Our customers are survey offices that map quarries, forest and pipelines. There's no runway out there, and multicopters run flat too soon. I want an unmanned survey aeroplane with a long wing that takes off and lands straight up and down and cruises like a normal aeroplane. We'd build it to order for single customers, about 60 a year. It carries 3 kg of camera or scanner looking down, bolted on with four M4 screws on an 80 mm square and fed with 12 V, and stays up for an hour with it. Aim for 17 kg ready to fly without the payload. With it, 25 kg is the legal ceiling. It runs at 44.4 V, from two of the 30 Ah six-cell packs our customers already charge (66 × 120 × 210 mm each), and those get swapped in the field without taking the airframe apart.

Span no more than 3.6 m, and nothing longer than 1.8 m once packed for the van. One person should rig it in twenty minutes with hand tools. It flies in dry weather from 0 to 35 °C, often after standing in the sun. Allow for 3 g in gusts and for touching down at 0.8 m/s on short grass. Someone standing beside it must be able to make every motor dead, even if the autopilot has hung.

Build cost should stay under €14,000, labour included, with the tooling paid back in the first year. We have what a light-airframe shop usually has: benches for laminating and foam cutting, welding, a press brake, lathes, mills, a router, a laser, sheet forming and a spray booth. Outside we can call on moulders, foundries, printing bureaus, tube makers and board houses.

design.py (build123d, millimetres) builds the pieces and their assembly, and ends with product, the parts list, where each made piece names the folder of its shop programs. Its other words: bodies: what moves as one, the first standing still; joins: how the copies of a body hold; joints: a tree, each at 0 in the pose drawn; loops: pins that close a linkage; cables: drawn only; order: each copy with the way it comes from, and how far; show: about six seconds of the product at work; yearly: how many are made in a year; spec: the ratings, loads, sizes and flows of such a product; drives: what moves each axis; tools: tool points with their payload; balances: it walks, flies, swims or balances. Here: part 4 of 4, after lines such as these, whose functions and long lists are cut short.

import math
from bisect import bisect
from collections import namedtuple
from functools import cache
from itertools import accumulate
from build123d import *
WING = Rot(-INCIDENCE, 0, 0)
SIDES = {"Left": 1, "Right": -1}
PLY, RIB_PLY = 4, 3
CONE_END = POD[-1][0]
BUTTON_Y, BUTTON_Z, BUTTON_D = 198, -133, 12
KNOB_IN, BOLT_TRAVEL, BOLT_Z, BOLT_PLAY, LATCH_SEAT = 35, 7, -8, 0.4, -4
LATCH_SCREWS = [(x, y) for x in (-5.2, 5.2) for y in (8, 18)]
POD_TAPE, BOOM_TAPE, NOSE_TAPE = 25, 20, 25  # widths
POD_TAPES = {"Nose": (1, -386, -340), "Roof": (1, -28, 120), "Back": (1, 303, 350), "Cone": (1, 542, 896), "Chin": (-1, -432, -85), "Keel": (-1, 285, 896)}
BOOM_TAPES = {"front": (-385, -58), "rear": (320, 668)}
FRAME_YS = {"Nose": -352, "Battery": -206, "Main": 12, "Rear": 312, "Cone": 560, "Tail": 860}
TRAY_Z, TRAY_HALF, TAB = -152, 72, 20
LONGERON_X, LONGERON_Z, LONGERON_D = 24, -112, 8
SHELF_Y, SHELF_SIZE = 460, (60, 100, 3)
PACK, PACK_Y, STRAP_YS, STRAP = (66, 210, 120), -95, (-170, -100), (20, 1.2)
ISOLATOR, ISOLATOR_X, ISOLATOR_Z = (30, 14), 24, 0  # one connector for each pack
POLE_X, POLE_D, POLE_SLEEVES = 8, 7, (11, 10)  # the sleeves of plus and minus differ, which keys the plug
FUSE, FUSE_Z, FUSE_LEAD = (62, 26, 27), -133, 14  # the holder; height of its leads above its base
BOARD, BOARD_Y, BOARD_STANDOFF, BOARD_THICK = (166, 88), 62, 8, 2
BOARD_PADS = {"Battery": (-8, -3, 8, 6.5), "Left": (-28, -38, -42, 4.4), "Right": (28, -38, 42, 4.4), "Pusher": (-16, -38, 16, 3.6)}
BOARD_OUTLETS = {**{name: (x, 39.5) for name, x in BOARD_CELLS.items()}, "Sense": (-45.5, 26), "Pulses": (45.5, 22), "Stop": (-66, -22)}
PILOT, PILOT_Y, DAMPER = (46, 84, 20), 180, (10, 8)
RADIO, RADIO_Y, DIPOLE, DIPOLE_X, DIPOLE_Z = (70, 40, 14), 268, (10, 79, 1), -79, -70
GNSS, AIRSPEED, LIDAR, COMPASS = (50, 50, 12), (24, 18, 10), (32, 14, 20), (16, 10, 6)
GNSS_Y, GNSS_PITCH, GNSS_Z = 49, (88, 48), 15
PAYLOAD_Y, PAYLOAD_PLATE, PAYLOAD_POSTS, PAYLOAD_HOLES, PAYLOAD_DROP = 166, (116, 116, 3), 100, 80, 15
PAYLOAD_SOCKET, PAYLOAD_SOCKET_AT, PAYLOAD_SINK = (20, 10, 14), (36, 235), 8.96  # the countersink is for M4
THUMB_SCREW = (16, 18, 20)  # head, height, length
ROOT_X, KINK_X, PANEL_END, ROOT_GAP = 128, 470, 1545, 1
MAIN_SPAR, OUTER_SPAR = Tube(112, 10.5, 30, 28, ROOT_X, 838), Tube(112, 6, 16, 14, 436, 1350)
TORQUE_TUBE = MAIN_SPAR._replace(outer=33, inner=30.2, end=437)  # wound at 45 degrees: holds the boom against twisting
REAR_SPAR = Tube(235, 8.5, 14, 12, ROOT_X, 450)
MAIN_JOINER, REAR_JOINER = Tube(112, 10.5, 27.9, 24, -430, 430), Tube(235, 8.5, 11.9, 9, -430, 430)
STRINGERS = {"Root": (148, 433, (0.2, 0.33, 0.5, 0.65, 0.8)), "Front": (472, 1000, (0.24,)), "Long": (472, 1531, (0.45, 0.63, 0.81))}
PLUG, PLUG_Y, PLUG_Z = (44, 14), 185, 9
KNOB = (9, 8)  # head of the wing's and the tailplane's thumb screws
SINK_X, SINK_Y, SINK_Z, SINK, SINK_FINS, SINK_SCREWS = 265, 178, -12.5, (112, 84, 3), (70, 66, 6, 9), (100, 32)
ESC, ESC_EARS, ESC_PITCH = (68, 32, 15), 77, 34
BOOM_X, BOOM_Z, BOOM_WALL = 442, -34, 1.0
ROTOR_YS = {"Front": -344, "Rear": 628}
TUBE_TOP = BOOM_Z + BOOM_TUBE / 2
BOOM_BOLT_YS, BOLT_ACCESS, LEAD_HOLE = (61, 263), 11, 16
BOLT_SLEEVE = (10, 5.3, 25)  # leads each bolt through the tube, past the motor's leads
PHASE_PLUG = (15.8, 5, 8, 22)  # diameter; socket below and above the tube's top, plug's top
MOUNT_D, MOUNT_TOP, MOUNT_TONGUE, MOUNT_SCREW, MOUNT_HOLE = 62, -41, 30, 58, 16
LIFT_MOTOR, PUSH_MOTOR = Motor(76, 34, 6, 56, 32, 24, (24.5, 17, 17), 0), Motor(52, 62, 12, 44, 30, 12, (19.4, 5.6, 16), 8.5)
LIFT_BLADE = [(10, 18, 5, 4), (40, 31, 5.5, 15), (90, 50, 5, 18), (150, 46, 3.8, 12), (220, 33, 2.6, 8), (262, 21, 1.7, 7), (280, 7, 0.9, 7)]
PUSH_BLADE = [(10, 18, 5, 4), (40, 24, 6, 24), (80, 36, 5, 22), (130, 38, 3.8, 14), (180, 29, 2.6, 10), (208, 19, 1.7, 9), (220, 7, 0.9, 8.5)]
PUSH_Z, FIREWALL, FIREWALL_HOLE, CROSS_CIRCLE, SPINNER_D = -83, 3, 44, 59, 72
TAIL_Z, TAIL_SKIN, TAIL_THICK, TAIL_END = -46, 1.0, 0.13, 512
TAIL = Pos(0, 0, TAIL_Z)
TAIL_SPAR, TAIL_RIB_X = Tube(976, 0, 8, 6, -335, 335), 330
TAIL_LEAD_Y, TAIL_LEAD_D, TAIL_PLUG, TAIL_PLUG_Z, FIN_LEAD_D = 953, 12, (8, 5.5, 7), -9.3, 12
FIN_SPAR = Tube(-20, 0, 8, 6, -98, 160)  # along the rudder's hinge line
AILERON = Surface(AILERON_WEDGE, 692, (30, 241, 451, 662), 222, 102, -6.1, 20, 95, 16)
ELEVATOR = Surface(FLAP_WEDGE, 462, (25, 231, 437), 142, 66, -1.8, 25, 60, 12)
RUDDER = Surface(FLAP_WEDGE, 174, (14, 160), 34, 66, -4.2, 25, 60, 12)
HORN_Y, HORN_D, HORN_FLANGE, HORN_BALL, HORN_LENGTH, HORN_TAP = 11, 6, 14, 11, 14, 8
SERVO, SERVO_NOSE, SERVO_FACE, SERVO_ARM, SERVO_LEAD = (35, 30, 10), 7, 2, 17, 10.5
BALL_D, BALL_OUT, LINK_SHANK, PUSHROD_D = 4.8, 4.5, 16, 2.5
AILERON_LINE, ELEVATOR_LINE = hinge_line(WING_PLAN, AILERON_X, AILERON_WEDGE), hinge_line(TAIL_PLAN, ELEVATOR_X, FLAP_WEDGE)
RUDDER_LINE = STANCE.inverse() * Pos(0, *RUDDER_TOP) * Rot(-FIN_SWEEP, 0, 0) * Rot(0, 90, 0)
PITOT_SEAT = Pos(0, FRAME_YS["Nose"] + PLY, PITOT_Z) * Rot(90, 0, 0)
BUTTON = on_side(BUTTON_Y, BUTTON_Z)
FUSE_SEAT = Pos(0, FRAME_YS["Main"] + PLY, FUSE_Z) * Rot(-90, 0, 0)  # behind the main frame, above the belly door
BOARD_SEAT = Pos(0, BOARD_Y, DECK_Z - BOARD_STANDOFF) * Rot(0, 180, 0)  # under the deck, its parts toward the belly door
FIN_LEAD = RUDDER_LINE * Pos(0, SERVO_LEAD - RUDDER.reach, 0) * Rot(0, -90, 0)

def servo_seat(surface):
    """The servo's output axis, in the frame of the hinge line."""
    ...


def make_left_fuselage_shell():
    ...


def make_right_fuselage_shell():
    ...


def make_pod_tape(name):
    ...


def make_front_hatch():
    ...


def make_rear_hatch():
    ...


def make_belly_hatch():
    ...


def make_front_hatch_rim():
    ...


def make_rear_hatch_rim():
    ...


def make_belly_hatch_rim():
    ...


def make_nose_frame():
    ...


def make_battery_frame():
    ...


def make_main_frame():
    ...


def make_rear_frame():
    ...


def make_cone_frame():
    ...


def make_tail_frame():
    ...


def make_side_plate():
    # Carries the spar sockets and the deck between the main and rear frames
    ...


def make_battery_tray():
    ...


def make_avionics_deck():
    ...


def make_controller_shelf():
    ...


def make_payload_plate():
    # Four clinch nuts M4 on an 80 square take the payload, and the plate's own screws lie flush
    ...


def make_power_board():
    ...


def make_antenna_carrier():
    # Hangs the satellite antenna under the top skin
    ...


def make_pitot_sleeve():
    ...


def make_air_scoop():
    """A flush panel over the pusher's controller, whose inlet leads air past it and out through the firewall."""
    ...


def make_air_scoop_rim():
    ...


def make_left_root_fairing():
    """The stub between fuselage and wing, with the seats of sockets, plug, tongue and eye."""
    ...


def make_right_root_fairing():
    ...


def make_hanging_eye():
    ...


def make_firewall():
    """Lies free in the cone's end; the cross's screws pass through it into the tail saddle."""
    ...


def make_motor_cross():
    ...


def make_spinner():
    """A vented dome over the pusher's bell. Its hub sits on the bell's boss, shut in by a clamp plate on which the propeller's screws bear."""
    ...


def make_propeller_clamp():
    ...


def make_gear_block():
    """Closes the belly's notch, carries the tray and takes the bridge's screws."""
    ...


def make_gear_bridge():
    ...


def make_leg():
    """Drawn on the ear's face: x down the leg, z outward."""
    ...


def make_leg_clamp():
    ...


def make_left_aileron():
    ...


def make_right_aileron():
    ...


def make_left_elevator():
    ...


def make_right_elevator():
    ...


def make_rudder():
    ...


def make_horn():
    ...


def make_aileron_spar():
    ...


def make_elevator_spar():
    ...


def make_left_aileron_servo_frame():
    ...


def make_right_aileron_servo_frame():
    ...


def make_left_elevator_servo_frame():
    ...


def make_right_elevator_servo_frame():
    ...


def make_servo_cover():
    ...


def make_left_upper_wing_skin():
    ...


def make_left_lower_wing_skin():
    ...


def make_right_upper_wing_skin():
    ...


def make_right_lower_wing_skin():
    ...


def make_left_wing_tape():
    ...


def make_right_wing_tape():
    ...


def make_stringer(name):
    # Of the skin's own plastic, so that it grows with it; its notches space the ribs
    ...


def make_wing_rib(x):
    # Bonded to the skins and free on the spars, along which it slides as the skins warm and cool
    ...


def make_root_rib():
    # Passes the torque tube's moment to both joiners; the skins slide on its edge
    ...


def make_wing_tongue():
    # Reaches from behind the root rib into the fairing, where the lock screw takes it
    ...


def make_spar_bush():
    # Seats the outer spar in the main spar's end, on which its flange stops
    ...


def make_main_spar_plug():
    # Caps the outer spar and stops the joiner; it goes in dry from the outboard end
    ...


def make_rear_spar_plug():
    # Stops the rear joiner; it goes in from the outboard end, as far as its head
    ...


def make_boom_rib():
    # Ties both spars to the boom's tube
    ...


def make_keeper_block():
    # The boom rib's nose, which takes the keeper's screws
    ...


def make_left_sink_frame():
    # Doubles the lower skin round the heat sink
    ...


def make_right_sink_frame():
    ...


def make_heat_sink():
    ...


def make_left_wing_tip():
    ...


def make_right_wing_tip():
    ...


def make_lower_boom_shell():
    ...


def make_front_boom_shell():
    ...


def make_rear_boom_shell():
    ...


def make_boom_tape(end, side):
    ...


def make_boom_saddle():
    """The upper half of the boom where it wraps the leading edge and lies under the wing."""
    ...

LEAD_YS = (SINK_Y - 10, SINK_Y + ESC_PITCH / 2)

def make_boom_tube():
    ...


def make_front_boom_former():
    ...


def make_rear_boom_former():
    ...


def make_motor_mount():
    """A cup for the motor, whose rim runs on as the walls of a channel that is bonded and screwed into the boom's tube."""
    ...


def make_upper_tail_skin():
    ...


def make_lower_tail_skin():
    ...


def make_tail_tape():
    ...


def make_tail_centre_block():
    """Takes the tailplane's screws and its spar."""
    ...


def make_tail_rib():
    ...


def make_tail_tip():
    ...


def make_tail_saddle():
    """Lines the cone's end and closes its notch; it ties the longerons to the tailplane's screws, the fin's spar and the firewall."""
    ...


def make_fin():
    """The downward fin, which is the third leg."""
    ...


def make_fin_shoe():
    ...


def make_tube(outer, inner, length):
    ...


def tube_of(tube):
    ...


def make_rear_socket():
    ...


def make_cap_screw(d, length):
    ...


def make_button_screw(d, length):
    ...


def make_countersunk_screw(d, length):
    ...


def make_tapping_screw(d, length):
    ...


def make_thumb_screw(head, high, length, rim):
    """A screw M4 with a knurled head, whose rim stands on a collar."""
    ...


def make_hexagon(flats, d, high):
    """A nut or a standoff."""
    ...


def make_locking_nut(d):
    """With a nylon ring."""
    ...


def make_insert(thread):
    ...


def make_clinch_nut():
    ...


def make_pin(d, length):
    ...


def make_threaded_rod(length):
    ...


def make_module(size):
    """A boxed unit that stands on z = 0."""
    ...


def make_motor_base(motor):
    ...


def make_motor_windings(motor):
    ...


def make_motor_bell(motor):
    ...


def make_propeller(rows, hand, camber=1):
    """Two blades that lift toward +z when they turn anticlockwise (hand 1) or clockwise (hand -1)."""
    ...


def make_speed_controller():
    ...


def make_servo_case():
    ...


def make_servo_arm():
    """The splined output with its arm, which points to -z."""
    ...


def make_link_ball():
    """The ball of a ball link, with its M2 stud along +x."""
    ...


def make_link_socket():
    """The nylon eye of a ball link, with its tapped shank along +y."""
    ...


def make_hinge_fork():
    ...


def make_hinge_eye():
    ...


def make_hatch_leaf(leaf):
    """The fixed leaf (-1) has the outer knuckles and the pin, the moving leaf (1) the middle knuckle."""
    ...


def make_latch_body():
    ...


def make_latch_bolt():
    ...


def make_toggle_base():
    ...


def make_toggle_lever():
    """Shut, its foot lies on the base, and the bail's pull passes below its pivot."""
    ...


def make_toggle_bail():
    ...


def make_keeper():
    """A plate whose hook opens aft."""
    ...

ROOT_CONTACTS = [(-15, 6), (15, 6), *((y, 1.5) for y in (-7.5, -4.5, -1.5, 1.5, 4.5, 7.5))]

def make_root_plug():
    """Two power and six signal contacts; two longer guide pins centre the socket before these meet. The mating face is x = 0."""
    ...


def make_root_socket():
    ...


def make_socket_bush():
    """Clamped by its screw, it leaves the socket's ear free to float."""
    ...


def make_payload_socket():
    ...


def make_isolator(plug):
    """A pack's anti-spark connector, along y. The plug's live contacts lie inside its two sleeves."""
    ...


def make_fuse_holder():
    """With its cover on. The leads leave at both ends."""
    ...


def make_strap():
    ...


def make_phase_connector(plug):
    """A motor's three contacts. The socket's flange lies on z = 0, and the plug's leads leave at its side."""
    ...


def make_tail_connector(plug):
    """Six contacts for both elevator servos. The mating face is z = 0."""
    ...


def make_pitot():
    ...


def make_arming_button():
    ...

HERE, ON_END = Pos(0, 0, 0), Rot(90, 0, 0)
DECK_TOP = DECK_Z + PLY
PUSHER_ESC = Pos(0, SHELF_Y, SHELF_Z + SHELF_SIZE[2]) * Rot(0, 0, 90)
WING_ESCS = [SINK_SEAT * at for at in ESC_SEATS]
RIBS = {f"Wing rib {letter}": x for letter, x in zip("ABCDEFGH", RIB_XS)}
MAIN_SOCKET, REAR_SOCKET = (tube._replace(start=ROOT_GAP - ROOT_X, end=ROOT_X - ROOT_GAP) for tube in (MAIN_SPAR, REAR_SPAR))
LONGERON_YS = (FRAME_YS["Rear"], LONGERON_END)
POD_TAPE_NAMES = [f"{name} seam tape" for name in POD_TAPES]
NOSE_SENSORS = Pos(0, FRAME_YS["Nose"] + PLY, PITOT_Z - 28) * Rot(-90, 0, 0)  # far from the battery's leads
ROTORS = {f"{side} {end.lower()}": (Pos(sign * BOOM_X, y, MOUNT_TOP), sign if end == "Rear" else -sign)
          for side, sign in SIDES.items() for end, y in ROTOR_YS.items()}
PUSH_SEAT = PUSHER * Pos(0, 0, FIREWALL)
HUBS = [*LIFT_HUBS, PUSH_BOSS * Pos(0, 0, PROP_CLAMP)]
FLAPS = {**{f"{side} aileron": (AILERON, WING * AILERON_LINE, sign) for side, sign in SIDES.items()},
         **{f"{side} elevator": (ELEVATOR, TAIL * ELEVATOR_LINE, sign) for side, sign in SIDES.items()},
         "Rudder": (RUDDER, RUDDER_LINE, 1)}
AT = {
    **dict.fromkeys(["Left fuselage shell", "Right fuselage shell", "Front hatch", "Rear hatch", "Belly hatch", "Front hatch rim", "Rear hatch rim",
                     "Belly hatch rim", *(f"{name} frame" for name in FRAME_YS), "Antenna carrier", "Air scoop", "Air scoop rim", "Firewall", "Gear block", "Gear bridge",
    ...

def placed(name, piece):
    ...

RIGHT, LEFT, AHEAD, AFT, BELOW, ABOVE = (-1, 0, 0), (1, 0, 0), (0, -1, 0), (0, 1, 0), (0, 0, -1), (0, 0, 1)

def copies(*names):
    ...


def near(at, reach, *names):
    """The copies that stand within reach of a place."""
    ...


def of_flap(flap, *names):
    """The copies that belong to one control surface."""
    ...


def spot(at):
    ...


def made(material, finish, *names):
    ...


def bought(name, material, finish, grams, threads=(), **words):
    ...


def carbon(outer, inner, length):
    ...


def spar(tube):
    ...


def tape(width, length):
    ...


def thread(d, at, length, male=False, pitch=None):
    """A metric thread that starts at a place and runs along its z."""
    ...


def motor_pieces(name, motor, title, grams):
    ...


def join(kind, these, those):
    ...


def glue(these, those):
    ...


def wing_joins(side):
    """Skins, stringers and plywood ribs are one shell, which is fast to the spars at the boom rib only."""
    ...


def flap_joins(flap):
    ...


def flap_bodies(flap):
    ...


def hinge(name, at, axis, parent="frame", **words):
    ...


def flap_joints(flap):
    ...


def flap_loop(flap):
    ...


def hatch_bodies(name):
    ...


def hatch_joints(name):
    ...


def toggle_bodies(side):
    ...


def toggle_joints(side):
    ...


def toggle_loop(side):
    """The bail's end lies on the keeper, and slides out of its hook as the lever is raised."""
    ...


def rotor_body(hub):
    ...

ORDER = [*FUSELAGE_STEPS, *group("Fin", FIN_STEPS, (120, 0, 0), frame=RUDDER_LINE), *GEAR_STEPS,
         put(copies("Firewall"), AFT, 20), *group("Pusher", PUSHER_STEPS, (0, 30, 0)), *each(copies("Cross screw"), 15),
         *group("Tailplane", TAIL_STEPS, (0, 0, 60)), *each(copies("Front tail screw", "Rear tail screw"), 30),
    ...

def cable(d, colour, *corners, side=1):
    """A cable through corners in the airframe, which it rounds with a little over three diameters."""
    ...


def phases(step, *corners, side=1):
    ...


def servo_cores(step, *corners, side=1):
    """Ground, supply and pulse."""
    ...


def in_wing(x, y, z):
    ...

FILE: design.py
def pads(name):
    """The plus and the minus pad of a pair, on the board's back: colour, x and y."""
    plus, y, minus, _ = BOARD_PADS[name]
    return [(colour, *tuple((BOARD_SEAT * Pos(x, y)).position)[:2]) for colour, x in (("red", plus), ("black", minus))]


def outlet(name, x, y, depth):
    """From a plug under the board down by a depth, and across and aft to x, y beside the payload plate."""
    plug = (BOARD_SEAT * Pos(*BOARD_OUTLETS[name], BOARD_THICK)).position
    z = plug.Z - depth
    return [plug, (plug.X, plug.Y, z), *[(x, plug.Y, z)] * (abs(x - plug.X) > 16), (x, y, z)]


def to_pilot(name, x, y, depth):
    """A lead from the board, up through the deck, to the autopilot's side."""
    return cable(2.5, "grey", *outlet(name, x, y, depth), (x, y, PILOT_Z), (math.copysign(PILOT_SIDE, x), y, PILOT_Z))


def servo_lead(line, surface, *lengths):
    return [line * servo_seat(surface) * Pos(SERVO_FACE - length, SERVO_LEAD, 0) for length in lengths]


PAD_Z, PACK_TOP, PILOT_Z = BOARD_SEAT.position.Z, TRAY_Z + PLY + PACK[2], DECK_TOP + DAMPER[1] + PILOT[2] / 2
PILOT_BACK, PILOT_SIDE = PILOT_Y + PILOT[1] / 2, PILOT[0] / 2
SOCKET_BACK, PLUG_BACK = ROOT_X - 11, ROOT_X + 14
ESC_IN, ESC_OUT, ESC_Z, PUSH_ESC_Z = SINK_X - ESC[0] / 2, SINK_X + ESC[0] / 2, SINK_Z + 10.5, PUSHER_ESC.position.Z + 9
PAST_SLEEVE = [(-8.4, 0), (8.4, 1.8), (8.4, -1.8)]  # x and z of the phase leads beside a bolt's sleeve


def wing_cables(name):
    side, leads = SIDES[name], []
    for (colour, x, y), contact, k in zip(pads(name), ROOT_CONTACTS, (-1, 1)):
        pin = lambda x: in_wing(x, PLUG_Y + contact[0], PLUG_Z)
        leads.append(cable(5.5, colour, (abs(x), y, PAD_Z), (abs(x), y, -24), (abs(x), pin(0).position.Y, -22 - 2 * k), pin(90), pin(SOCKET_BACK), side=side))
        for seat in WING_ESCS:
            lead = seat.position.Y + 7 * k
            leads.append(cable(4.5, colour, pin(PLUG_BACK), pin(150), (190, lead, ESC_Z + 2 + 2.3 * k), (210, lead, ESC_Z + 1), (ESC_IN, lead, ESC_Z + 1), side=side))
    for seat, rotor, plug, bolt, end in zip(WING_ESCS, ROTOR_YS.values(), LEAD_YS, BOOM_BOLT_YS, (1, -1)):
        y, low, high = seat.position.Y, MOUNT_TOP + 3.5, TUBE_TOP + PHASE_PLUG[3] - 4
        slack = (385, y - 24 * end, ESC_Z - 2)  # lets the boom hang below the wing while it is plugged in
        leads += phases((0, 3.7, 0), (ESC_OUT, y, ESC_Z), (345, y, ESC_Z), slack, (420, plug, high), (BOOM_X - 6, plug, high), side=side)
        for k, (dx, dz) in enumerate(PAST_SLEEVE, -1):
            x = BOOM_X + 3.2 * k
            leads.append(cable(3.2, "black", (x, plug, TUBE_TOP - PHASE_PLUG[1]), (x, plug, low), (x, bolt + 45 * end, low),
                               *((BOOM_X + dx, bolt + step * end, low + dz) for step in (14, -14)), (x, bolt - 45 * end, low), (x, rotor + end * (LIFT_MOTOR.base / 2 - 4), low), side=side))
        leads.append(cable(2, "grey", in_wing(PLUG_BACK, PLUG_Y - 4.5 * end, PLUG_Z), in_wing(152, PLUG_Y - 4.5 * end, PLUG_Z), (190, y, 4), (210, y, 4), (ESC_IN - 8, y, 10),
                           (ESC_IN + 10, y, 10), (ESC_IN + 10, y, SINK_Z + ESC[2]), side=side))
    spanwise = [in_wing(x, 177 + dy, z) for x, dy, z in ((PLUG_BACK, 7, PLUG_Z), (155, 7, PLUG_Z), (190, 0, 15), (345, 0, 15), (425, 4, 7), (460, 4, 7), (570, 0, 9), (1000, -12, 8))]
    leads += servo_cores((0, 1.2, 0), *spanwise, *servo_lead(WING * AILERON_LINE, AILERON, 30, 0), side=side)
    to_socket = [in_wing(side * x, PLUG_Y - 4.5, PLUG_Z) for x in (88, SOCKET_BACK)]
    leads += servo_cores((1.2, 1.2, 0), *outlet(f"{name} aileron", side * 72, PLUG_Y - 4.5, 24), (side * 72, PLUG_Y - 4.5, -20), *to_socket)
    leads.append(cable(3, "grey", (PILOT_SIDE, PLUG_Y + 4.5, PILOT_Z), (60, PLUG_Y + 4.5, PILOT_Z), *(in_wing(x, PLUG_Y + 4.5, PLUG_Z) for x in (88, SOCKET_BACK)), side=side))
    return leads


def tail_run(name, beside, x):
    """A servo's lead from the board, past the payload plate and through the cone."""
    return [*outlet(name, beside, 290, 28), (beside * 0.9, 325, -90), (x, 420, -78), (x, 900, -78)]

def fuselage_cables():
    plug, socket, pack = FRAME_YS["Main"] - 24, FRAME_YS["Main"] + 16, -58
    sensor, button, tail, leads = NOSE_SENSORS, BUTTON * Pos(0, 0, -18), TAIL_Z + TAIL_PLUG_Z, []
    beside_battery = [(70.5, -240, -70), (70.5, -90, -70), (70.5, -50, -21), (56, -20, -21), (56, 112, -21), (45, 146, PILOT_Z), (PILOT_SIDE, 146, PILOT_Z)]
    payload, radio = Vector(*PAYLOAD_SOCKET_AT, DECK_TOP + 2), RADIO_Y + RADIO[1] / 2
    inner, outer, fuse = ISOLATOR_X - POLE_X, ISOLATOR_X + POLE_X, FUSE_SEAT * Pos(FUSE[0] / 2, 0, FUSE_LEAD)
    for battery, isolator in zip(AT["Battery pack"], AT["Isolator plug"]):
        for colour, pole in (("red", -POLE_X), ("black", POLE_X)):
            start, end = battery.position.X + pole, isolator.position.X + pole
            leads.append(cable(8.5, colour, (start, pack, PACK_TOP), (start, pack, ISOLATOR_Z), (end, plug - 4, ISOLATOR_Z), (end, plug, ISOLATOR_Z)))
    for name, side in SIDES.items():
        leads.append(cable(8.5, "blue", (outer, socket - 2, ISOLATOR_Z), (outer, 56, ISOLATOR_Z), (99, 58, -12), (98, 46, -80), fuse * Pos(50, 0, 0), fuse, side=side))
        leads += servo_cores((1.2, 1.2, 0), *tail_run(f"{name} elevator", side * 62, side * 2), (side * 2, TAIL_LEAD_Y, -78), (side * 2, TAIL_LEAD_Y, tail - TAIL_PLUG[2]))
        leads += servo_cores((1.2, 1.2, 0), (2, TAIL_LEAD_Y, tail + TAIL_PLUG[2]), (2, TAIL_LEAD_Y, TAIL_Z + 2), (30, TAIL_LEAD_Y, TAIL_Z + 2),
                             *servo_lead(TAIL * ELEVATOR_LINE, ELEVATOR, 40, -1.2), side=side)
    for (colour, x, y), (_, push_x, push_y) in zip(pads("Battery"), pads("Pusher")):
        pole = math.copysign(inner, x)
        leads += [cable(8.5, colour, (pole, socket - 2, ISOLATOR_Z), (pole, socket + 3, ISOLATOR_Z), (x, y + 6, ISOLATOR_Z), (x, y, PAD_Z)),
                  cable(4.5, colour, (push_x, push_y, PAD_Z), (push_x, push_y, -20), (push_x, 330, -20), (push_x / 2, 334, PUSH_ESC_Z), (push_x / 2, SHELF_Y - ESC[0] / 2, PUSH_ESC_Z))]
    return [*leads,
            *phases((2.5, 0, 2.5), (0, SHELF_Y + ESC[0] / 2, PUSH_ESC_Z), (0, 520, PUSH_ESC_Z), (16, 600, PUSH_Z - 4), (16, 900, PUSH_Z - 4), (17, 960, PUSH_Z), (17, CONE_END + FIREWALL, PUSH_Z)),
            cable(2, "grey", (14, PILOT_BACK, PILOT_Z), (14, 322, PILOT_Z), (12, SHELF_Y - 15, -70), (12, SHELF_Y - 15, PUSHER_ESC.position.Z + ESC[2])),
            cable(1.2, "black", (-25, radio, DECK_TOP + 7), (-25, 326, DECK_TOP + 7), (DIPOLE_X, 326, DIPOLE_Z), (DIPOLE_X, FRAME_YS["Rear"] + PLY + DIPOLE[2], DIPOLE_Z)),
            *servo_cores((1.2, 1.2, 0), *tail_run("Rudder", -66, -6), FIN_LEAD * Pos(0, 0, 70), FIN_LEAD * Pos(0, 0, 20), *servo_lead(RUDDER_LINE, RUDDER, 30, 0)),
            to_pilot("Avionics", 62, 153, 12), to_pilot("Reserve", 73, 160, 12), to_pilot("Sense", 66, 167, 18), to_pilot("Pulses", -62, 160, 18),
            cable(2.5, "grey", *outlet("Radio", -62, RADIO_Y, 12), (-62, RADIO_Y, DECK_TOP + 7), (-RADIO[0] / 2, RADIO_Y, DECK_TOP + 7)),
            cable(2.5, "grey", *outlet("Payload", -73, 246, 12), (-73, 246, PILOT_Z), (-40, payload.Y, PILOT_Z + 6), (payload.X - 4, payload.Y, PILOT_Z + 6), payload - Vector(4, 0, 0)),
            cable(2, "grey", (20, PILOT_BACK, PILOT_Z), (20, payload.Y - 3, PILOT_Z), (payload.X + 4, payload.Y - 3, PILOT_Z), payload + Vector(4, -3, 0)),
            cable(2, "grey", (-14, PILOT_BACK, PILOT_Z - 6), (-14, RADIO_Y - RADIO[1] / 2, PILOT_Z - 8)),
            cable(2, "grey", (0, GNSS_Y + GNSS[1] / 2, GNSS_Z + 6), (0, 88, GNSS_Z + 6), (0, 88, -18), (0, 150, -18), (0, 150, PILOT_Z + PILOT[2] / 2)),
            cable(2, "grey", (-35, 300, -145), (-35, 300, -125), (-70, 280, -85), (-70, 280, PILOT_Z), (-45, 212, PILOT_Z), (-PILOT_SIDE, 212, PILOT_Z)),
            cable(2, "grey", *outlet("Stop", 66, 150, 36), button * Pos(0, 0, -16), button),
            cable(2, "grey", sensor * Pos(AIRSPEED[0] / 2, 0, 5), sensor * Pos(30, 0, 5), *beside_battery, side=-1),
            cable(2, "grey", AT["Compass"][0] * Pos(COMPASS[0] / 2, 0, 3), sensor * Pos(42, 0, 3), *beside_battery),
            *(cable(2, "clear", PITOT_SEAT * Pos(k * 1.1, 0, -5), PITOT_SEAT * Pos(k * 2, 0, -24), sensor * Pos(k * 5, 0, 24), sensor * Pos(k * 5, 0, AIRSPEED[2])) for k in (-1, 1))]


if __name__ == "__main__":
    assembly = Compound(children=[
        *placed("Left fuselage shell", make_left_fuselage_shell()),  # Left fuselage shell
        *placed("Right fuselage shell", make_right_fuselage_shell()),  # Right fuselage shell
        *placed("Front hatch", make_front_hatch()),  # Front hatch
        *placed("Rear hatch", make_rear_hatch()),  # Rear hatch
        *placed("Belly hatch", make_belly_hatch()),  # Belly hatch
        *placed("Front hatch rim", make_front_hatch_rim()),  # Front hatch rim
        *placed("Rear hatch rim", make_rear_hatch_rim()),  # Rear hatch rim
        *placed("Belly hatch rim", make_belly_hatch_rim()),  # Belly hatch rim
        *placed("Nose frame", make_nose_frame()),  # Nose frame
        *placed("Battery frame", make_battery_frame()),  # Battery frame
        *placed("Main frame", make_main_frame()),  # Main frame
        *placed("Rear frame", make_rear_frame()),  # Rear frame
        *placed("Cone frame", make_cone_frame()),  # Cone frame
        *placed("Tail frame", make_tail_frame()),  # Tail frame
        *placed("Antenna carrier", make_antenna_carrier()),  # Antenna carrier
        *placed("Air scoop", make_air_scoop()),  # Air scoop
        *placed("Air scoop rim", make_air_scoop_rim()),  # Air scoop rim
        *placed("Firewall", make_firewall()),  # Firewall
        *placed("Nose seam tape", make_pod_tape("Nose")),  # Nose seam tape
        *placed("Roof seam tape", make_pod_tape("Roof")),  # Roof seam tape
        *placed("Back seam tape", make_pod_tape("Back")),  # Back seam tape
        *placed("Cone seam tape", make_pod_tape("Cone")),  # Cone seam tape
        *placed("Chin seam tape", make_pod_tape("Chin")),  # Chin seam tape
        *placed("Keel seam tape", make_pod_tape("Keel")),  # Keel seam tape
        *placed("Gear block", make_gear_block()),  # Gear block
        *placed("Gear bridge", make_gear_bridge()),  # Gear bridge
        *placed("Tail saddle", make_tail_saddle()),  # Tail saddle
        *placed("Fin", make_fin()),  # Fin
        *placed("Left sink frame", make_left_sink_frame()),  # Left sink frame
        *placed("Right sink frame", make_right_sink_frame()),  # Right sink frame
        *placed("Left root fairing", make_left_root_fairing()),  # Left root fairing
        *placed("Left upper wing skin", make_left_upper_wing_skin()),  # Left upper wing skin
        *placed("Left lower wing skin", make_left_lower_wing_skin()),  # Left lower wing skin
        *placed("Left aileron servo frame", make_left_aileron_servo_frame()),  # Left aileron servo frame
        *placed("Right root fairing", make_right_root_fairing()),  # Right root fairing
        *placed("Right upper wing skin", make_right_upper_wing_skin()),  # Right upper wing skin
        *placed("Right lower wing skin", make_right_lower_wing_skin()),  # Right lower wing skin
        *placed("Right aileron servo frame", make_right_aileron_servo_frame()),  # Right aileron servo frame
        *placed("Left wing tape", make_left_wing_tape()),  # Left wing tape
        *placed("Right wing tape", make_right_wing_tape()),  # Right wing tape
        *placed("Left wing tip", make_left_wing_tip()),  # Left wing tip
        *placed("Right wing tip", make_right_wing_tip()),  # Right wing tip
        *placed("Upper tail skin", make_upper_tail_skin()),  # Upper tail skin
        *placed("Lower tail skin", make_lower_tail_skin()),  # Lower tail skin
        *placed("Tail tape", make_tail_tape()),  # Tail tape
        *placed("Tail centre block", make_tail_centre_block()),  # Tail centre block
        *placed("Left elevator servo frame", make_left_elevator_servo_frame()),  # Left elevator servo frame
        *placed("Right elevator servo frame", make_right_elevator_servo_frame()),  # Right elevator servo frame
        *placed("Side plate", make_side_plate()),  # Side plate
        *placed("Battery tray", make_battery_tray()),  # Battery tray
        *placed("Avionics deck", make_avionics_deck()),  # Avionics deck
        *placed("Controller shelf", make_controller_shelf()),  # Controller shelf
        *placed("Longeron", make_tube(LONGERON_D, LONGERON_D - 2, LONGERON_YS[1] - LONGERON_YS[0])),  # Longeron
        *placed("Main socket", tube_of(MAIN_SOCKET)),  # Main socket
        *placed("Rear socket", make_rear_socket()),  # Rear socket
        *placed("Main joiner", tube_of(MAIN_JOINER)),  # Main joiner
        *placed("Rear joiner", tube_of(REAR_JOINER)),  # Rear joiner
        *placed("Hanging eye", make_hanging_eye()),  # Hanging eye
        *placed("Eye screw", make_countersunk_screw(3, 8)),  # Eye screw
        *placed("Wing lock screw", make_thumb_screw(*KNOB, 16, 6)),  # Wing lock screw
        *placed("Root socket", make_root_socket()),  # Root socket
        *placed("Socket bush", make_socket_bush()),  # Socket bush
        *placed("Socket screw", make_tapping_screw(2.2, 6.5)),  # Socket screw
        *placed("Pitot sleeve", make_pitot_sleeve()),  # Pitot sleeve
        *placed("Pitot", make_pitot()),  # Pitot
        *placed("Fixed hinge leaf", make_hatch_leaf(-1)),  # Fixed hinge leaf
        *placed("Moving hinge leaf", make_hatch_leaf(1)),  # Moving hinge leaf
        *placed("Hinge screw", make_tapping_screw(2.2, 9.5)),  # Hinge screw
        *placed("Latch body", make_latch_body()),  # Latch body
        *placed("Latch bolt", make_latch_bolt()),  # Latch bolt
        *placed("Latch screw", make_button_screw(2.5, 8)),  # Latch screw
        *placed("Door screw", make_tapping_screw(2.9, 9.5)),  # Door screw
        *placed("Scoop screw", make_tapping_screw(2.2, 9.5)),  # Scoop screw
        *placed("Battery pack", make_module(PACK)),  # Battery pack
        *placed("Battery strap", make_strap()),  # Battery strap
        *placed("Main fuse", make_fuse_holder()),  # Main fuse
        *placed("Fuse screw", make_countersunk_screw(3, 12)),  # Fuse screw
        *placed("Fuse nut", make_locking_nut(3)),  # Fuse nut
        *placed("Isolator socket", make_isolator(False)),  # Isolator socket
        *placed("Isolator plug", make_isolator(True)),  # Isolator plug
        *placed("Power board", make_power_board()),  # Power board
        *placed("Board standoff", make_hexagon(5.5, 3, BOARD_STANDOFF)),  # Board standoff
        *placed("Board screw", make_button_screw(3, 5)),  # Board screw
        *placed("Deck screw", make_button_screw(3, 8)),  # Deck screw
        *placed("Damper", make_pin(*DAMPER)),  # Damper
        *placed("Autopilot", make_module(PILOT)),  # Autopilot
        *placed("Radio", make_module(RADIO)),  # Radio
        *placed("Radio antenna", make_module(DIPOLE)),  # Radio antenna
        *placed("Satellite antenna", make_module(GNSS)),  # Satellite antenna
        *placed("Carrier screw", make_tapping_screw(2.2, 6.5)),  # Carrier screw
        *placed("Airspeed sensor", make_module(AIRSPEED)),  # Airspeed sensor
        *placed("Compass", make_module(COMPASS)),  # Compass
        *placed("Rangefinder", make_module(LIDAR)),  # Rangefinder
        *placed("Arming button", make_arming_button()),  # Arming button
        *placed("Button nut", make_hexagon(18, BUTTON_D, 6)),  # Button nut
        *placed("Payload plate", make_payload_plate()),  # Payload plate
        *placed("Payload standoff", make_hexagon(7, 4, PAYLOAD_DROP)),  # Payload standoff
        *placed("Payload screw", make_button_screw(4, 10)),  # Payload screw
        *placed("Plate screw", make_countersunk_screw(4, 10)),  # Plate screw
        *placed("Payload socket", make_payload_socket()),  # Payload socket
        *placed("Speed controller", make_speed_controller()),  # Speed controller
        *placed("Controller screw", make_button_screw(3, 5)),  # Controller screw
        *placed("Insert", make_insert(4)),  # Insert
        *placed("Bridge screw", make_button_screw(4, 16)),  # Bridge screw
        *placed("Clinch nut", make_clinch_nut()),  # Clinch nut
        *placed("Leg bolt", make_cap_screw(5, 25)),  # Leg bolt
        *placed("Leg nut", make_locking_nut(5)),  # Leg nut
        *placed("Leg", make_leg()),  # Leg
        *placed("Leg clamp", make_leg_clamp()),  # Leg clamp
        *placed("Thumb screw", make_thumb_screw(*THUMB_SCREW, 3.5)),  # Thumb screw
        *placed("Main spar", tube_of(MAIN_SPAR)),  # Main spar
        *placed("Rear spar", tube_of(REAR_SPAR)),  # Rear spar
        *placed("Outer spar", tube_of(OUTER_SPAR)),  # Outer spar
        *placed("Torque tube", tube_of(TORQUE_TUBE)),  # Torque tube
        *placed("Spar bush", make_spar_bush()),  # Spar bush
        *placed("Main spar plug", make_main_spar_plug()),  # Main spar plug
        *placed("Rear spar plug", make_rear_spar_plug()),  # Rear spar plug
        *placed("Root rib", make_root_rib()),  # Root rib
        *placed("Wing rib A", make_wing_rib(RIBS["Wing rib A"])),  # Wing rib A
        *placed("Wing rib B", make_wing_rib(RIBS["Wing rib B"])),  # Wing rib B
        *placed("Wing rib C", make_wing_rib(RIBS["Wing rib C"])),  # Wing rib C
        *placed("Wing rib D", make_wing_rib(RIBS["Wing rib D"])),  # Wing rib D
        *placed("Wing rib E", make_wing_rib(RIBS["Wing rib E"])),  # Wing rib E
        *placed("Wing rib F", make_wing_rib(RIBS["Wing rib F"])),  # Wing rib F
        *placed("Wing rib G", make_wing_rib(RIBS["Wing rib G"])),  # Wing rib G
        *placed("Wing rib H", make_wing_rib(RIBS["Wing rib H"])),  # Wing rib H
        *placed("Root stringer", make_stringer("Root")),  # Root stringer
        *placed("Front stringer", make_stringer("Front")),  # Front stringer
        *placed("Long stringer", make_stringer("Long")),  # Long stringer
        *placed("Boom rib", make_boom_rib()),  # Boom rib
        *placed("Keeper block", make_keeper_block()),  # Keeper block
        *placed("Wing tongue", make_wing_tongue()),  # Wing tongue
        *placed("Root plug", make_root_plug()),  # Root plug
        *placed("Heat sink", make_heat_sink()),  # Heat sink
        *placed("Sink screw", make_tapping_screw(2.9, 9.5)),  # Sink screw
        *placed("Aileron spar", make_aileron_spar()),  # Aileron spar
        *placed("Keeper", make_keeper()),  # Keeper
        *placed("Keeper screw", make_countersunk_screw(3, 8)),  # Keeper screw
        *placed("Keeper insert", make_insert(3)),  # Keeper insert
        *placed("Lower boom shell", make_lower_boom_shell()),  # Lower boom shell
        *placed("Front boom shell", make_front_boom_shell()),  # Front boom shell
        *placed("Rear boom shell", make_rear_boom_shell()),  # Rear boom shell
        *placed("Left front boom tape", make_boom_tape("front", 1)),  # Left front boom tape
        *placed("Right front boom tape", make_boom_tape("front", -1)),  # Right front boom tape
        *placed("Left rear boom tape", make_boom_tape("rear", 1)),  # Left rear boom tape
        *placed("Right rear boom tape", make_boom_tape("rear", -1)),  # Right rear boom tape
        *placed("Boom saddle", make_boom_saddle()),  # Boom saddle
        *placed("Front boom former", make_front_boom_former()),  # Front boom former
        *placed("Rear boom former", make_rear_boom_former()),  # Rear boom former
        *placed("Boom tube", make_boom_tube()),  # Boom tube
        *placed("Bolt sleeve", make_tube(*BOLT_SLEEVE)),  # Bolt sleeve
        *placed("Boom bolt", make_cap_screw(5, 40)),  # Boom bolt
        *placed("Phase socket", make_phase_connector(False)),  # Phase socket
        *placed("Phase plug", make_phase_connector(True)),  # Phase plug
        *placed("Toggle latch", make_toggle_base()),  # Toggle latch
        *placed("Toggle lever", make_toggle_lever()),  # Toggle lever
        *placed("Toggle bail", make_toggle_bail()),  # Toggle bail
        *placed("Toggle screw", make_tapping_screw(2.9, 9.5)),  # Toggle screw
        *placed("Motor mount", make_motor_mount()),  # Motor mount
        *placed("Mount screw", make_button_screw(4, 6)),  # Mount screw
        *placed("Lift motor base", make_motor_base(LIFT_MOTOR)),  # Lift motor base
        *placed("Lift motor windings", make_motor_windings(LIFT_MOTOR)),  # Lift motor windings
        *placed("Lift motor bearing", make_tube(16, 8, 5)),  # Lift motor bearing
        *placed("Lift motor bell", make_motor_bell(LIFT_MOTOR)),  # Lift motor bell
        *placed("Lift motor screw", make_button_screw(4, 10)),  # Lift motor screw
        *placed("Clockwise propeller", make_propeller(LIFT_BLADE, -1)),  # Clockwise propeller
        *placed("Anticlockwise propeller", make_propeller(LIFT_BLADE, 1)),  # Anticlockwise propeller
        *placed("Motor cross", make_motor_cross()),  # Motor cross
        *placed("Cross screw", make_cap_screw(3, 12)),  # Cross screw
        *placed("Firewall insert", make_insert(3)),  # Firewall insert
        *placed("Pusher motor base", make_motor_base(PUSH_MOTOR)),  # Pusher motor base
        *placed("Pusher motor windings", make_motor_windings(PUSH_MOTOR)),  # Pusher motor windings
        *placed("Pusher motor bearing", make_tube(16, 8, 5)),  # Pusher motor bearing
        *placed("Pusher motor bell", make_motor_bell(PUSH_MOTOR)),  # Pusher motor bell
        *placed("Pusher motor screw", make_button_screw(4, 8)),  # Pusher motor screw
        *placed("Spinner", make_spinner()),  # Spinner
        *placed("Pusher propeller", make_propeller(PUSH_BLADE, 1, -1)),  # Pusher propeller
        *placed("Propeller clamp", make_propeller_clamp()),  # Propeller clamp
        *placed("Propeller screw", make_cap_screw(3, 20)),  # Propeller screw
        *placed("Tail spar", tube_of(TAIL_SPAR)),  # Tail spar
        *placed("Tail rib", make_tail_rib()),  # Tail rib
        *placed("Tail tip", make_tail_tip()),  # Tail tip
        *placed("Elevator spar", make_elevator_spar()),  # Elevator spar
        *placed("Front tail screw", make_thumb_screw(*KNOB, 25, 6)),  # Front tail screw
        *placed("Rear tail screw", make_button_screw(4, 16)),  # Rear tail screw
        *placed("Tail socket", make_tail_connector(False)),  # Tail socket
        *placed("Tail plug", make_tail_connector(True)),  # Tail plug
        *placed("Fin spar", tube_of(FIN_SPAR)),  # Fin spar
        *placed("Fin shoe", make_fin_shoe()),  # Fin shoe
        *placed("Left aileron", make_left_aileron()),  # Left aileron
        *placed("Right aileron", make_right_aileron()),  # Right aileron
        *placed("Left elevator", make_left_elevator()),  # Left elevator
        *placed("Right elevator", make_right_elevator()),  # Right elevator
        *placed("Rudder", make_rudder()),  # Rudder
        *placed("Hinge fork", make_hinge_fork()),  # Hinge fork
        *placed("Hinge eye", make_hinge_eye()),  # Hinge eye
        *placed("Horn", make_horn()),  # Horn
        *placed("Long horn screw", make_countersunk_screw(3, 16)),  # Long horn screw
        *placed("Short horn screw", make_countersunk_screw(3, 12)),  # Short horn screw
        *placed("Servo", make_servo_case()),  # Servo
        *placed("Servo screw", make_tapping_screw(2.2, 6.5)),  # Servo screw
        *placed("Servo arm", make_servo_arm()),  # Servo arm
        *placed("Servo cover", make_servo_cover()),  # Servo cover
        *placed("Cover screw", make_tapping_screw(2.2, 6.5)),  # Cover screw
        *placed("Link ball", make_link_ball()),  # Link ball
        *placed("Link socket", make_link_socket()),  # Link socket
        *placed("Lock nut", make_hexagon(5, PUSHROD_D, 2)),  # Lock nut
        *placed("Long pushrod", make_threaded_rod(AILERON.rod)),  # Long pushrod
        *placed("Short pushrod", make_threaded_rod(ELEVATOR.rod)),  # Short pushrod
    ])

WHITE, BLACK = "white paint", "black anodised"
SHELLS = copies("Left fuselage shell", "Right fuselage shell")
TAIL_SKINS = copies("Upper tail skin", "Lower tail skin")
SERVO_NAME = "thin-wing digital servo 35 x 30 x 10, 7.4 V, 1.1 N m and 2.5 A at stall, steel gears, three lugs"
LINK_NAME, POINT_NAME = "ball link M2.5 with 4.8 ball and M2 stud", "pinned hinge point 3 x 28"
HINGE_NAME, LATCH_NAME = "raised-knuckle hinge 28 x 28", "spring bolt hatch latch 7 mm"
ROOT_NAME, ISOLATOR_NAME = "floating wing connector with guide pins, 2 x 100 A and 6 signal contacts", "anti-spark battery connector 150 A, 280 A peak"
TOGGLE_NAME = "low-profile toggle latch 22 x 64, wire bail"
PHASE_NAME, TAIL_NAME = "keyed motor connector for a 16 mm hole, 3 x 60 A", "keyed connector 2.54 mm, 6 x 3 A"

product = {
    "name": "Long-wing VTOL fixed-wing UAV",
    "yearly": 60,
    "pieces": {
        **made("ASA", WHITE, *(f"{side} {name}" for side in SIDES for name in ("fuselage shell", "upper wing skin", "lower wing skin")),
               "Lower boom shell", "Front boom shell", "Rear boom shell", "Upper tail skin", "Lower tail skin"),
        **made("ASA", "white plastic", *(f"{name} stringer" for name in STRINGERS)),
        **made("PA12", WHITE, *(f"{side} {name}" for side in SIDES for name in ("root fairing", "wing tip")), "Front hatch", "Rear hatch", "Belly hatch",
               "Air scoop", "Pitot sleeve", "Gear block", "Boom saddle", "Tail saddle", "Tail tip", "Fin", "Spinner"),
        **made("PA12", "white plastic", *(f"{side} {name}" for side in SIDES for name in ("sink frame", "aileron servo frame", "elevator servo frame")),
               "Front hatch rim", "Rear hatch rim", "Belly hatch rim", "Air scoop rim", "Antenna carrier", "Spar bush", "Main spar plug", "Rear spar plug",
               "Keeper block", "Tail centre block"),
        **made("plywood", "plywood", *(f"{name} frame" for name in FRAME_YS), *RIBS, "Side plate", "Battery tray", "Avionics deck",
               "Aileron spar", "Elevator spar", "Tail rib", "Front boom former", "Rear boom former"),
        **made("cedar", WHITE, *FLAPS),
        **made("aluminium 6061-T6", "aluminium", "Firewall", "Payload plate", "Controller shelf", "Wing tongue", "Leg clamp", "Root rib", "Boom rib", "Boom tube", "Horn"),
        **made("aluminium 6061-T6", BLACK, "Heat sink", "Motor mount", "Motor cross", "Propeller clamp"),
        **made("aluminium 6061-T6", WHITE, "Hanging eye"),
        **made("aluminium 5052-H32", "aluminium", "Gear bridge"),
        **made("aluminium 5052-H32", WHITE, "Servo cover"),
        **made("aluminium 7075-T6", BLACK, "Leg"),
        **made("rubber", "white rubber", "Fin shoe"),
        **made("FR4", "green plastic", "Power board"),
        "Main spar": spar(MAIN_SPAR), "Rear spar": spar(REAR_SPAR), "Outer spar": spar(OUTER_SPAR), "Tail spar": spar(TAIL_SPAR), "Fin spar": spar(FIN_SPAR),
        "Main socket": spar(MAIN_SOCKET), "Main joiner": spar(MAIN_JOINER), "Rear joiner": spar(REAR_JOINER),
        "Rear socket": bought("oval carbon tube 16 x 14, wall 1, 254 long", "carbon fibre", "black plastic", 18),
        "Torque tube": {**spar(TORQUE_TUBE), "bought": spar(TORQUE_TUBE)["bought"] + ", wound at 45 degrees"},
        **{name: tape(POD_TAPE, end - start) for name, (_, start, end) in zip(POD_TAPE_NAMES, POD_TAPES.values())},
        **{f"{side} {name} boom tape": tape(BOOM_TAPE, end - start) for side in SIDES for name, (start, end) in BOOM_TAPES.items()},
        **{f"{side} wing tape": tape(NOSE_TAPE, 1400) for side in SIDES}, "Tail tape": tape(NOSE_TAPE, 1000),
        "Longeron": carbon(LONGERON_D, LONGERON_D - 2, LONGERON_YS[1] - LONGERON_YS[0]),
        **motor_pieces("Lift", LIFT_MOTOR, "brushless outrunner motor 76 x 34, 170 KV, 44 V 2000 W", (55, 175, 140)),
        **motor_pieces("Pusher", PUSH_MOTOR, "brushless outrunner motor 52 x 62, 200 KV, 44 V 1500 W", (45, 205, 140)),
        "Clockwise propeller": bought("carbon propeller 22 x 7 CW", "carbon fibre", "black plastic", 50),
        "Anticlockwise propeller": bought("carbon propeller 22 x 7 CCW", "carbon fibre", "black plastic", 50),
        "Pusher propeller": bought("carbon pusher propeller 17 x 8", "carbon fibre", "dark grey plastic", 45),
        "Speed controller": bought("brushless speed controller 12S 80 A, opto-isolated input", "aluminium", BLACK, 75),
        "Battery pack": bought("lithium battery pack 6S 22.2 V 30 Ah with protection board and thermistor", "plastic", "blue plastic", 3200),
        "Battery strap": bought("hook-and-loop strap 20 x 600", "fabric", "black fabric", 12, flexible=True),
        "Main fuse": bought("bolt-down fuse 58 V 150 A in a covered holder with two mounting ears", "PA6", "black plastic", 42),
        "Phase socket": bought(f"{PHASE_NAME}, socket", "PA6", "yellow plastic", 5),
        "Phase plug": bought(f"{PHASE_NAME}, right-angle plug", "PA6", "yellow plastic", 5),
        "Tail socket": bought(f"{TAIL_NAME}, socket", "PA6", "black plastic", 0.6),
        "Tail plug": bought(f"{TAIL_NAME}, plug", "PA6", "black plastic", 0.7),
        "Isolator socket": bought(f"{ISOLATOR_NAME}, socket", "PA6", "yellow plastic", 18),
        "Isolator plug": bought(f"{ISOLATOR_NAME}, plug", "PA6", "yellow plastic", 18),
        "Root socket": bought(f"{ROOT_NAME}, socket", "PA6", "black plastic", 14),
        "Socket bush": bought(f"{ROOT_NAME}, socket", "brass", "brass", 0.2),
        "Root plug": bought(f"{ROOT_NAME}, plug", "PA6", "black plastic", 16),
        "Payload socket": bought("latching panel socket 3.0 mm, 10 x 5 A", "PA6", "black plastic", 3),
        "Autopilot": bought("autopilot with inertial unit, barometer and two supply inputs, 5 V 3 W", "aluminium", "orange plastic", 75),
        "Damper": bought("self-adhesive gel damper 10 x 8", "silicone", "blue rubber", 1),
        "Radio": bought("telemetry and command radio 900 MHz, 12 V 4 W", "aluminium", BLACK, 55),
        "Radio antenna": bought("self-adhesive dipole antenna 900 MHz, 79 x 10", "plastic", "black plastic", 1.5),
        "Satellite antenna": bought("GNSS receiver with patch antenna, 5 V 0.5 W", "plastic", "black plastic", 40),
        "Airspeed sensor": bought("differential pressure sensor module, 5 V", "plastic", "black plastic", 5),
        "Rangefinder": bought("laser rangefinder module 40 m, 5 V 0.5 W", "plastic", "black plastic", 10),
        "Compass": bought("magnetometer module, 5 V", "plastic", "black plastic", 3),
        "Pitot": bought("pitot-static tube 4 x 130", "stainless steel", "steel", 8),
        "Arming button": bought("latching panel push button M12, 24 V 1 A", "aluminium", "black plastic", 8, [thread(BUTTON_D, HERE, -14, True, 0.75)]),
        "Button nut": {"bought": "ISO4035 M12x0.75"},
        "Servo": bought(SERVO_NAME, "aluminium", BLACK, 26),
        "Servo arm": bought(SERVO_NAME, "aluminium", "red paint", 3, [thread(2, Pos(-HORN_D / 2, 0, -SERVO_ARM) * Rot(0, 90, 0), 3)]),

        "Link ball": bought(LINK_NAME, "steel", "steel", 0.8, [thread(2, Rot(0, 90, 0) * Pos(0, 0, BALL_OUT), 3, True)]),
        "Link socket": bought(LINK_NAME, "PA6", "black plastic", 0.4, [thread(PUSHROD_D, Rot(-90, 0, 0) * Pos(0, 0, LINK_SHANK), -10)]),
        "Long pushrod": {"bought": f"ROD M{PUSHROD_D}x{AILERON.rod}"},
        "Short pushrod": {"bought": f"ROD M{PUSHROD_D}x{ELEVATOR.rod}"},
        "Hinge fork": bought(POINT_NAME, "PA6", "white plastic", 0.2),
        "Hinge eye": bought(POINT_NAME, "PA6", "white plastic", 0.2),
        "Fixed hinge leaf": bought(HINGE_NAME, "stainless steel", "steel", 4),
        "Moving hinge leaf": bought(HINGE_NAME, "stainless steel", "steel", 3),
        "Latch body": bought(LATCH_NAME, "aluminium", "aluminium", 9, [thread(2.5, Pos(x, y, LATCH_SEAT), -6.5) for x, y in LATCH_SCREWS]),
        "Latch bolt": bought(LATCH_NAME, "stainless steel", "steel", 5),
        **{f"Toggle {part}": bought(TOGGLE_NAME, "stainless steel", "steel", grams) for part, grams in (("latch", 5), ("lever", 9), ("bail", 2))},
        "Keeper": bought("catch plate 18 x 22 for a toggle latch", "stainless steel", "steel", 6),
        "Bolt sleeve": bought("aluminium round spacer M5 x 25, plain, outside 10", "aluminium", "aluminium", 3.8),
        "Board standoff": bought("hexagon standoff M3 x 8, female-female", "brass", "brass", 1.3, [thread(3, HERE, BOARD_STANDOFF)]),
        "Payload standoff": bought("hexagon standoff M4 x 15, female-female", "aluminium", "aluminium", 1.3, [thread(4, HERE, PAYLOAD_DROP)]),
        "Thumb screw": bought("knurled thumb screw M4 x 20 A2-70, with collar and locking patch, head 16 x 18", "stainless steel", "steel", 13, [thread(4, HERE, -THUMB_SCREW[2], True)]),
        **{name: bought(f"thumb screw M4 x {length} with locking patch, plastic head 9 x 8", "stainless steel", "white plastic", 3, [thread(4, HERE, -length, True)])
           for name, length in (("Wing lock screw", 16), ("Front tail screw", 25))},
        "Eye screw": {"bought": "ISO10642 M3x8"}, "Socket screw": {"bought": "TAPPING 2.2x6.5"}, "Hinge screw": {"bought": "TAPPING 2.2x9.5"},
        "Latch screw": {"bought": "ISO7380 M2.5x8"}, "Door screw": {"bought": "TAPPING 2.9x9.5"}, "Board screw": {"bought": "ISO7380 M3x5"},
        "Deck screw": {"bought": "ISO7380 M3x8"}, "Carrier screw": {"bought": "TAPPING 2.2x6.5"}, "Payload screw": {"bought": "ISO7380 M4x10"},
        "Controller screw": {"bought": "ISO7380 M3x5"}, "Scoop screw": {"bought": "TAPPING 2.2x9.5"}, "Bridge screw": {"bought": "ISO7380 M4x16"},
        "Sink screw": {"bought": "TAPPING 2.9x9.5"}, "Keeper screw": {"bought": "ISO10642 M3x8"}, "Boom bolt": {"bought": "ISO4762 M5x40"},
        "Toggle screw": {"bought": "TAPPING 2.9x9.5"}, "Mount screw": {"bought": "ISO7380 M4x6"}, "Lift motor screw": {"bought": "ISO7380 M4x10"},
        "Cross screw": {"bought": "ISO4762 M3x12"}, "Pusher motor screw": {"bought": "ISO7380 M4x8"}, "Propeller screw": {"bought": "ISO4762 M3x20"},
        "Servo screw": {"bought": "TAPPING 2.2x6.5"}, "Rear tail screw": {"bought": "ISO7380 M4x16"}, "Long horn screw": {"bought": "ISO10642 M3x16"},
        "Short horn screw": {"bought": "ISO10642 M3x12"}, "Cover screw": {"bought": "TAPPING 2.2x6.5"}, "Insert": {"bought": "INSERT M4x8"},
        "Clinch nut": {"bought": "CLINCH M4"}, "Plate screw": {"bought": "ISO10642 M4x10"}, "Lock nut": {"bought": "ISO4032 M2.5"},
        "Leg bolt": {"bought": "ISO4762 M5x25"}, "Leg nut": {"bought": "ISO7040 M5"}, "Keeper insert": {"bought": "INSERT M3x6"}, "Firewall insert": {"bought": "INSERT M3x6"},
        "Fuse screw": {"bought": "ISO10642 M3x12"}, "Fuse nut": {"bought": "ISO10511 M3"},
    },
    "bodies": {
        "frame": SHELLS,
        **{f"{name.lower()} rotor": [*rotor_body(hub), *near(seat, 1, "Lift motor bell")] for (name, (seat, _)), hub in zip(ROTORS.items(), HUBS)},
        "pusher": [*rotor_body(HUBS[-1]), "Pusher motor bell-1"],
        **{name: parts for flap in FLAPS for name, parts in flap_bodies(flap).items()},
        **hatch_bodies("Front"), **hatch_bodies("Rear"), **toggle_bodies("Left"), **toggle_bodies("Right"),
    },
    # Screws and nuts in metal are set with medium thread locker, which is not listed as a join
    "joins": [
        *glue(SHELLS[:1], SHELLS[1:]),
        *glue(SHELLS, copies(*(f"{name} frame" for name in FRAME_YS), "Front hatch rim", "Rear hatch rim", "Belly hatch rim", "Gear block", "Tail saddle",
                             "Air scoop rim", "Fin", "Pitot sleeve", "Main socket", "Rear socket", *POD_TAPE_NAMES)),
        *glue(copies("Battery tray"), copies("Battery frame", "Main frame", "Gear block")),
        *glue(copies("Side plate"), copies("Main frame", "Rear frame", "Avionics deck", "Main socket", "Rear socket")),
        *glue(copies("Longeron"), copies("Rear frame", "Cone frame", "Tail frame", "Controller shelf", "Tail saddle")),
        *glue(copies("Main frame"), copies("Isolator socket")), *glue(copies("Pitot sleeve"), copies("Nose frame", "Pitot")),
        *glue(copies("Avionics deck"), copies("Payload socket")), *glue(copies("Tail centre block"), copies("Tail plug")),
        *glue(copies("Spinner"), copies("Propeller clamp")[-1:]),
        # These stick on adhesive pads and peel off
        *glue(copies("Avionics deck"), copies("Damper", "Radio")), *glue(copies("Autopilot"), copies("Damper")), *glue(copies("Antenna carrier"), copies("Satellite antenna")),
        *glue(copies("Nose frame"), copies("Airspeed sensor", "Compass")), *glue(copies("Rear frame"), copies("Rangefinder", "Radio antenna")),
        # Plugs hold by their sprung contacts and pull out by hand, and the straps close on hook-and-loop
        *([*pair, "press"] for pair in zip(copies("Isolator socket"), copies("Isolator plug"))), *join("press", copies("Tail socket"), copies("Tail plug")),
        *([*pair, "press"] for pair in zip(copies("Phase socket"), copies("Phase plug"))),
        *join("tie", copies("Battery strap"), copies("Battery pack", "Battery tray")),
        # The knurled inserts are melted in, and the clinch nuts key into the sheet
        *join("press", copies("Gear block"), copies("Insert")[:4]), *join("press", copies("Tail saddle"), [*copies("Insert")[4:], *copies("Firewall insert")]),
        *join("press", copies("Gear bridge"), copies("Clinch nut")[:2]), *join("press", copies("Payload plate"), copies("Clinch nut")[2:]),
        *wing_joins("Left"), *wing_joins("Right"),
        *glue(TAIL_SKINS[:1], TAIL_SKINS[1:]),
        *glue(TAIL_SKINS, copies("Tail centre block", "Left elevator servo frame", "Right elevator servo frame", "Tail rib", "Elevator spar", "Tail tip", "Tail tape")),
        *glue(copies("Tail spar"), copies("Tail centre block", "Left elevator servo frame", "Right elevator servo frame", "Tail rib")),
        *glue(copies("Fin"), copies("Fin spar", "Fin shoe")), *glue(copies("Tail saddle"), copies("Fin spar")),
        *(pair for flap in FLAPS for pair in flap_joins(flap)),
    ],
    "joints": [
        *(hinge(f"{name.lower()} rotor", seat, (0, 0, hand)) for name, (seat, hand) in ROTORS.items()),
        hinge("pusher", PUSH_SEAT, ABOVE),
        *(joint for flap in FLAPS for joint in flap_joints(flap)),
        *hatch_joints("Front"), *hatch_joints("Rear"), *toggle_joints("Left"), *toggle_joints("Right"),
    ],
    "loops": [*(flap_loop(flap) for flap in FLAPS), *(toggle_loop(side) for side in SIDES)],
    "drives": [
        *({"joint": f"{name.lower()} rotor", "by": near(seat, 1, "Lift motor base", "Lift motor bell"), "rated": 1.4, "peak": 2.7, "speed": 6200 * 6} for name, (seat, _) in ROTORS.items()),
        {"joint": "pusher", "by": ["Pusher motor base-1", "Pusher motor bell-1"], "rated": 1.0, "peak": 1.8, "speed": 7500 * 6},
        *({"joint": flap.lower(), "by": of_flap(flap, "Servo", "Servo arm"), "rated": 0.5, "peak": 1.1, "speed": 400} for flap in FLAPS),
    ],
    # The payload bolts to the plate, plugs into the socket behind it, and looks down through the belly hatch's window
    "tools": [{"on": "Payload plate-1", "at": spot(AT["Payload plate"][0]), "payload_kg": 3}],
    "balances": True,
    # Rails: 44.4 V from two packs in series, with a 150 A fuse between them; 72 A in hover and 220 A for seconds,
    #   on 16 mm2. Each pack's two leads end in its own isolator plug. The sockets' outer poles are linked through the fuse, and their inner poles
    #   feed the power board and its shunts. The board fuses each wing at 90 A and the pusher at 60 A.
    #   Nine converters of 3.5 A behind a 61 V surge clamp, each with its fuse: 7.4 V for each servo, 5 V twice (the autopilot's two inputs, which feed the sensors),
    #   12 V for the radio and 12 V for the payload.
    # Lift motors: an 80 A controller each, on the wing's heat sink; 6 mm2 pairs to the root connector, 4 mm2 pairs to each controller,
    #   three phase leads through a plug on the boom's tube, and a signal lead from the autopilot through the root connector. No brakes or encoders.
    # Pusher: an 80 A controller under the scoop; a 4 mm2 pair from the board, three phase leads through the cone, a signal lead.
    #   Its propeller takes 1.6 N m at 7500 rpm from standstill. The scoop's air leaves through firewall, motor and spinner.
    # Servos: a three-core lead each (7.4 V, ground, pulse) from its own outlet on the board, to which one lead brings the autopilot's pulses;
    #   the ailerons' pass the root connectors, the elevators' the tail connector.
    #   A root connector's six signal contacts: three for the servo, two pulses and their isolated return.
    # Sensors: satellite antenna, compass, airspeed sensor (two hoses from the pitot) and rangefinder, each on a four-core lead of the autopilot.
    # Payload: 12 V from the board, and trigger and data from the autopilot, at the socket under the deck.
    # Stop: the arming button holds on five transistors in the return of all five controllers; out, or with its lead broken, it cuts their power,
    #   whatever the autopilot does. The radio's kill command stops the pulses; either isolator, worked with the button out, cuts all power.
    #   Pressed, the button first charges the controllers' capacitors through 16.5 ohm; the five transistors close half a second later.
    # Leads are soldered to the board's power pads and to the fixed connectors, with an in-line plug between, and bolted by ring lugs to the fuse; at controllers, servos
    #   and avionics they end in keyed plugs. These plugs, the cable ties and the leads' service loops are not drawn
    "cables": [*fuselage_cables(), *wing_cables("Left"), *wing_cables("Right")],
    "order": ORDER,
    "show": [
        {"move": {"left aileron": 20, "right aileron": -20, "left elevator": 25, "right elevator": 25, "rudder": 25}, "seconds": 0.7},
        {"move": {"left aileron": -20, "right aileron": 20, "left elevator": -25, "right elevator": -25, "rudder": -25}, "seconds": 0.9},
        {"move": {flap.lower(): 0 for flap in FLAPS}, "seconds": 0.5},
        {"move": {f"{name.lower()} rotor": 1440 for name in ROTORS}, "seconds": 1.6, "steady": True},
        {"move": {**{f"{name.lower()} rotor": 2520 for name in ROTORS}, "pusher": 1080}, "seconds": 1.2, "steady": True},
        {"move": {"pusher": 2520, "left aileron": 10, "right aileron": -10, "left elevator": 8, "right elevator": 8}, "seconds": 1.3, "steady": True},
    ],
    "spec": {"grams": 17000, "volts": 44.4},
}
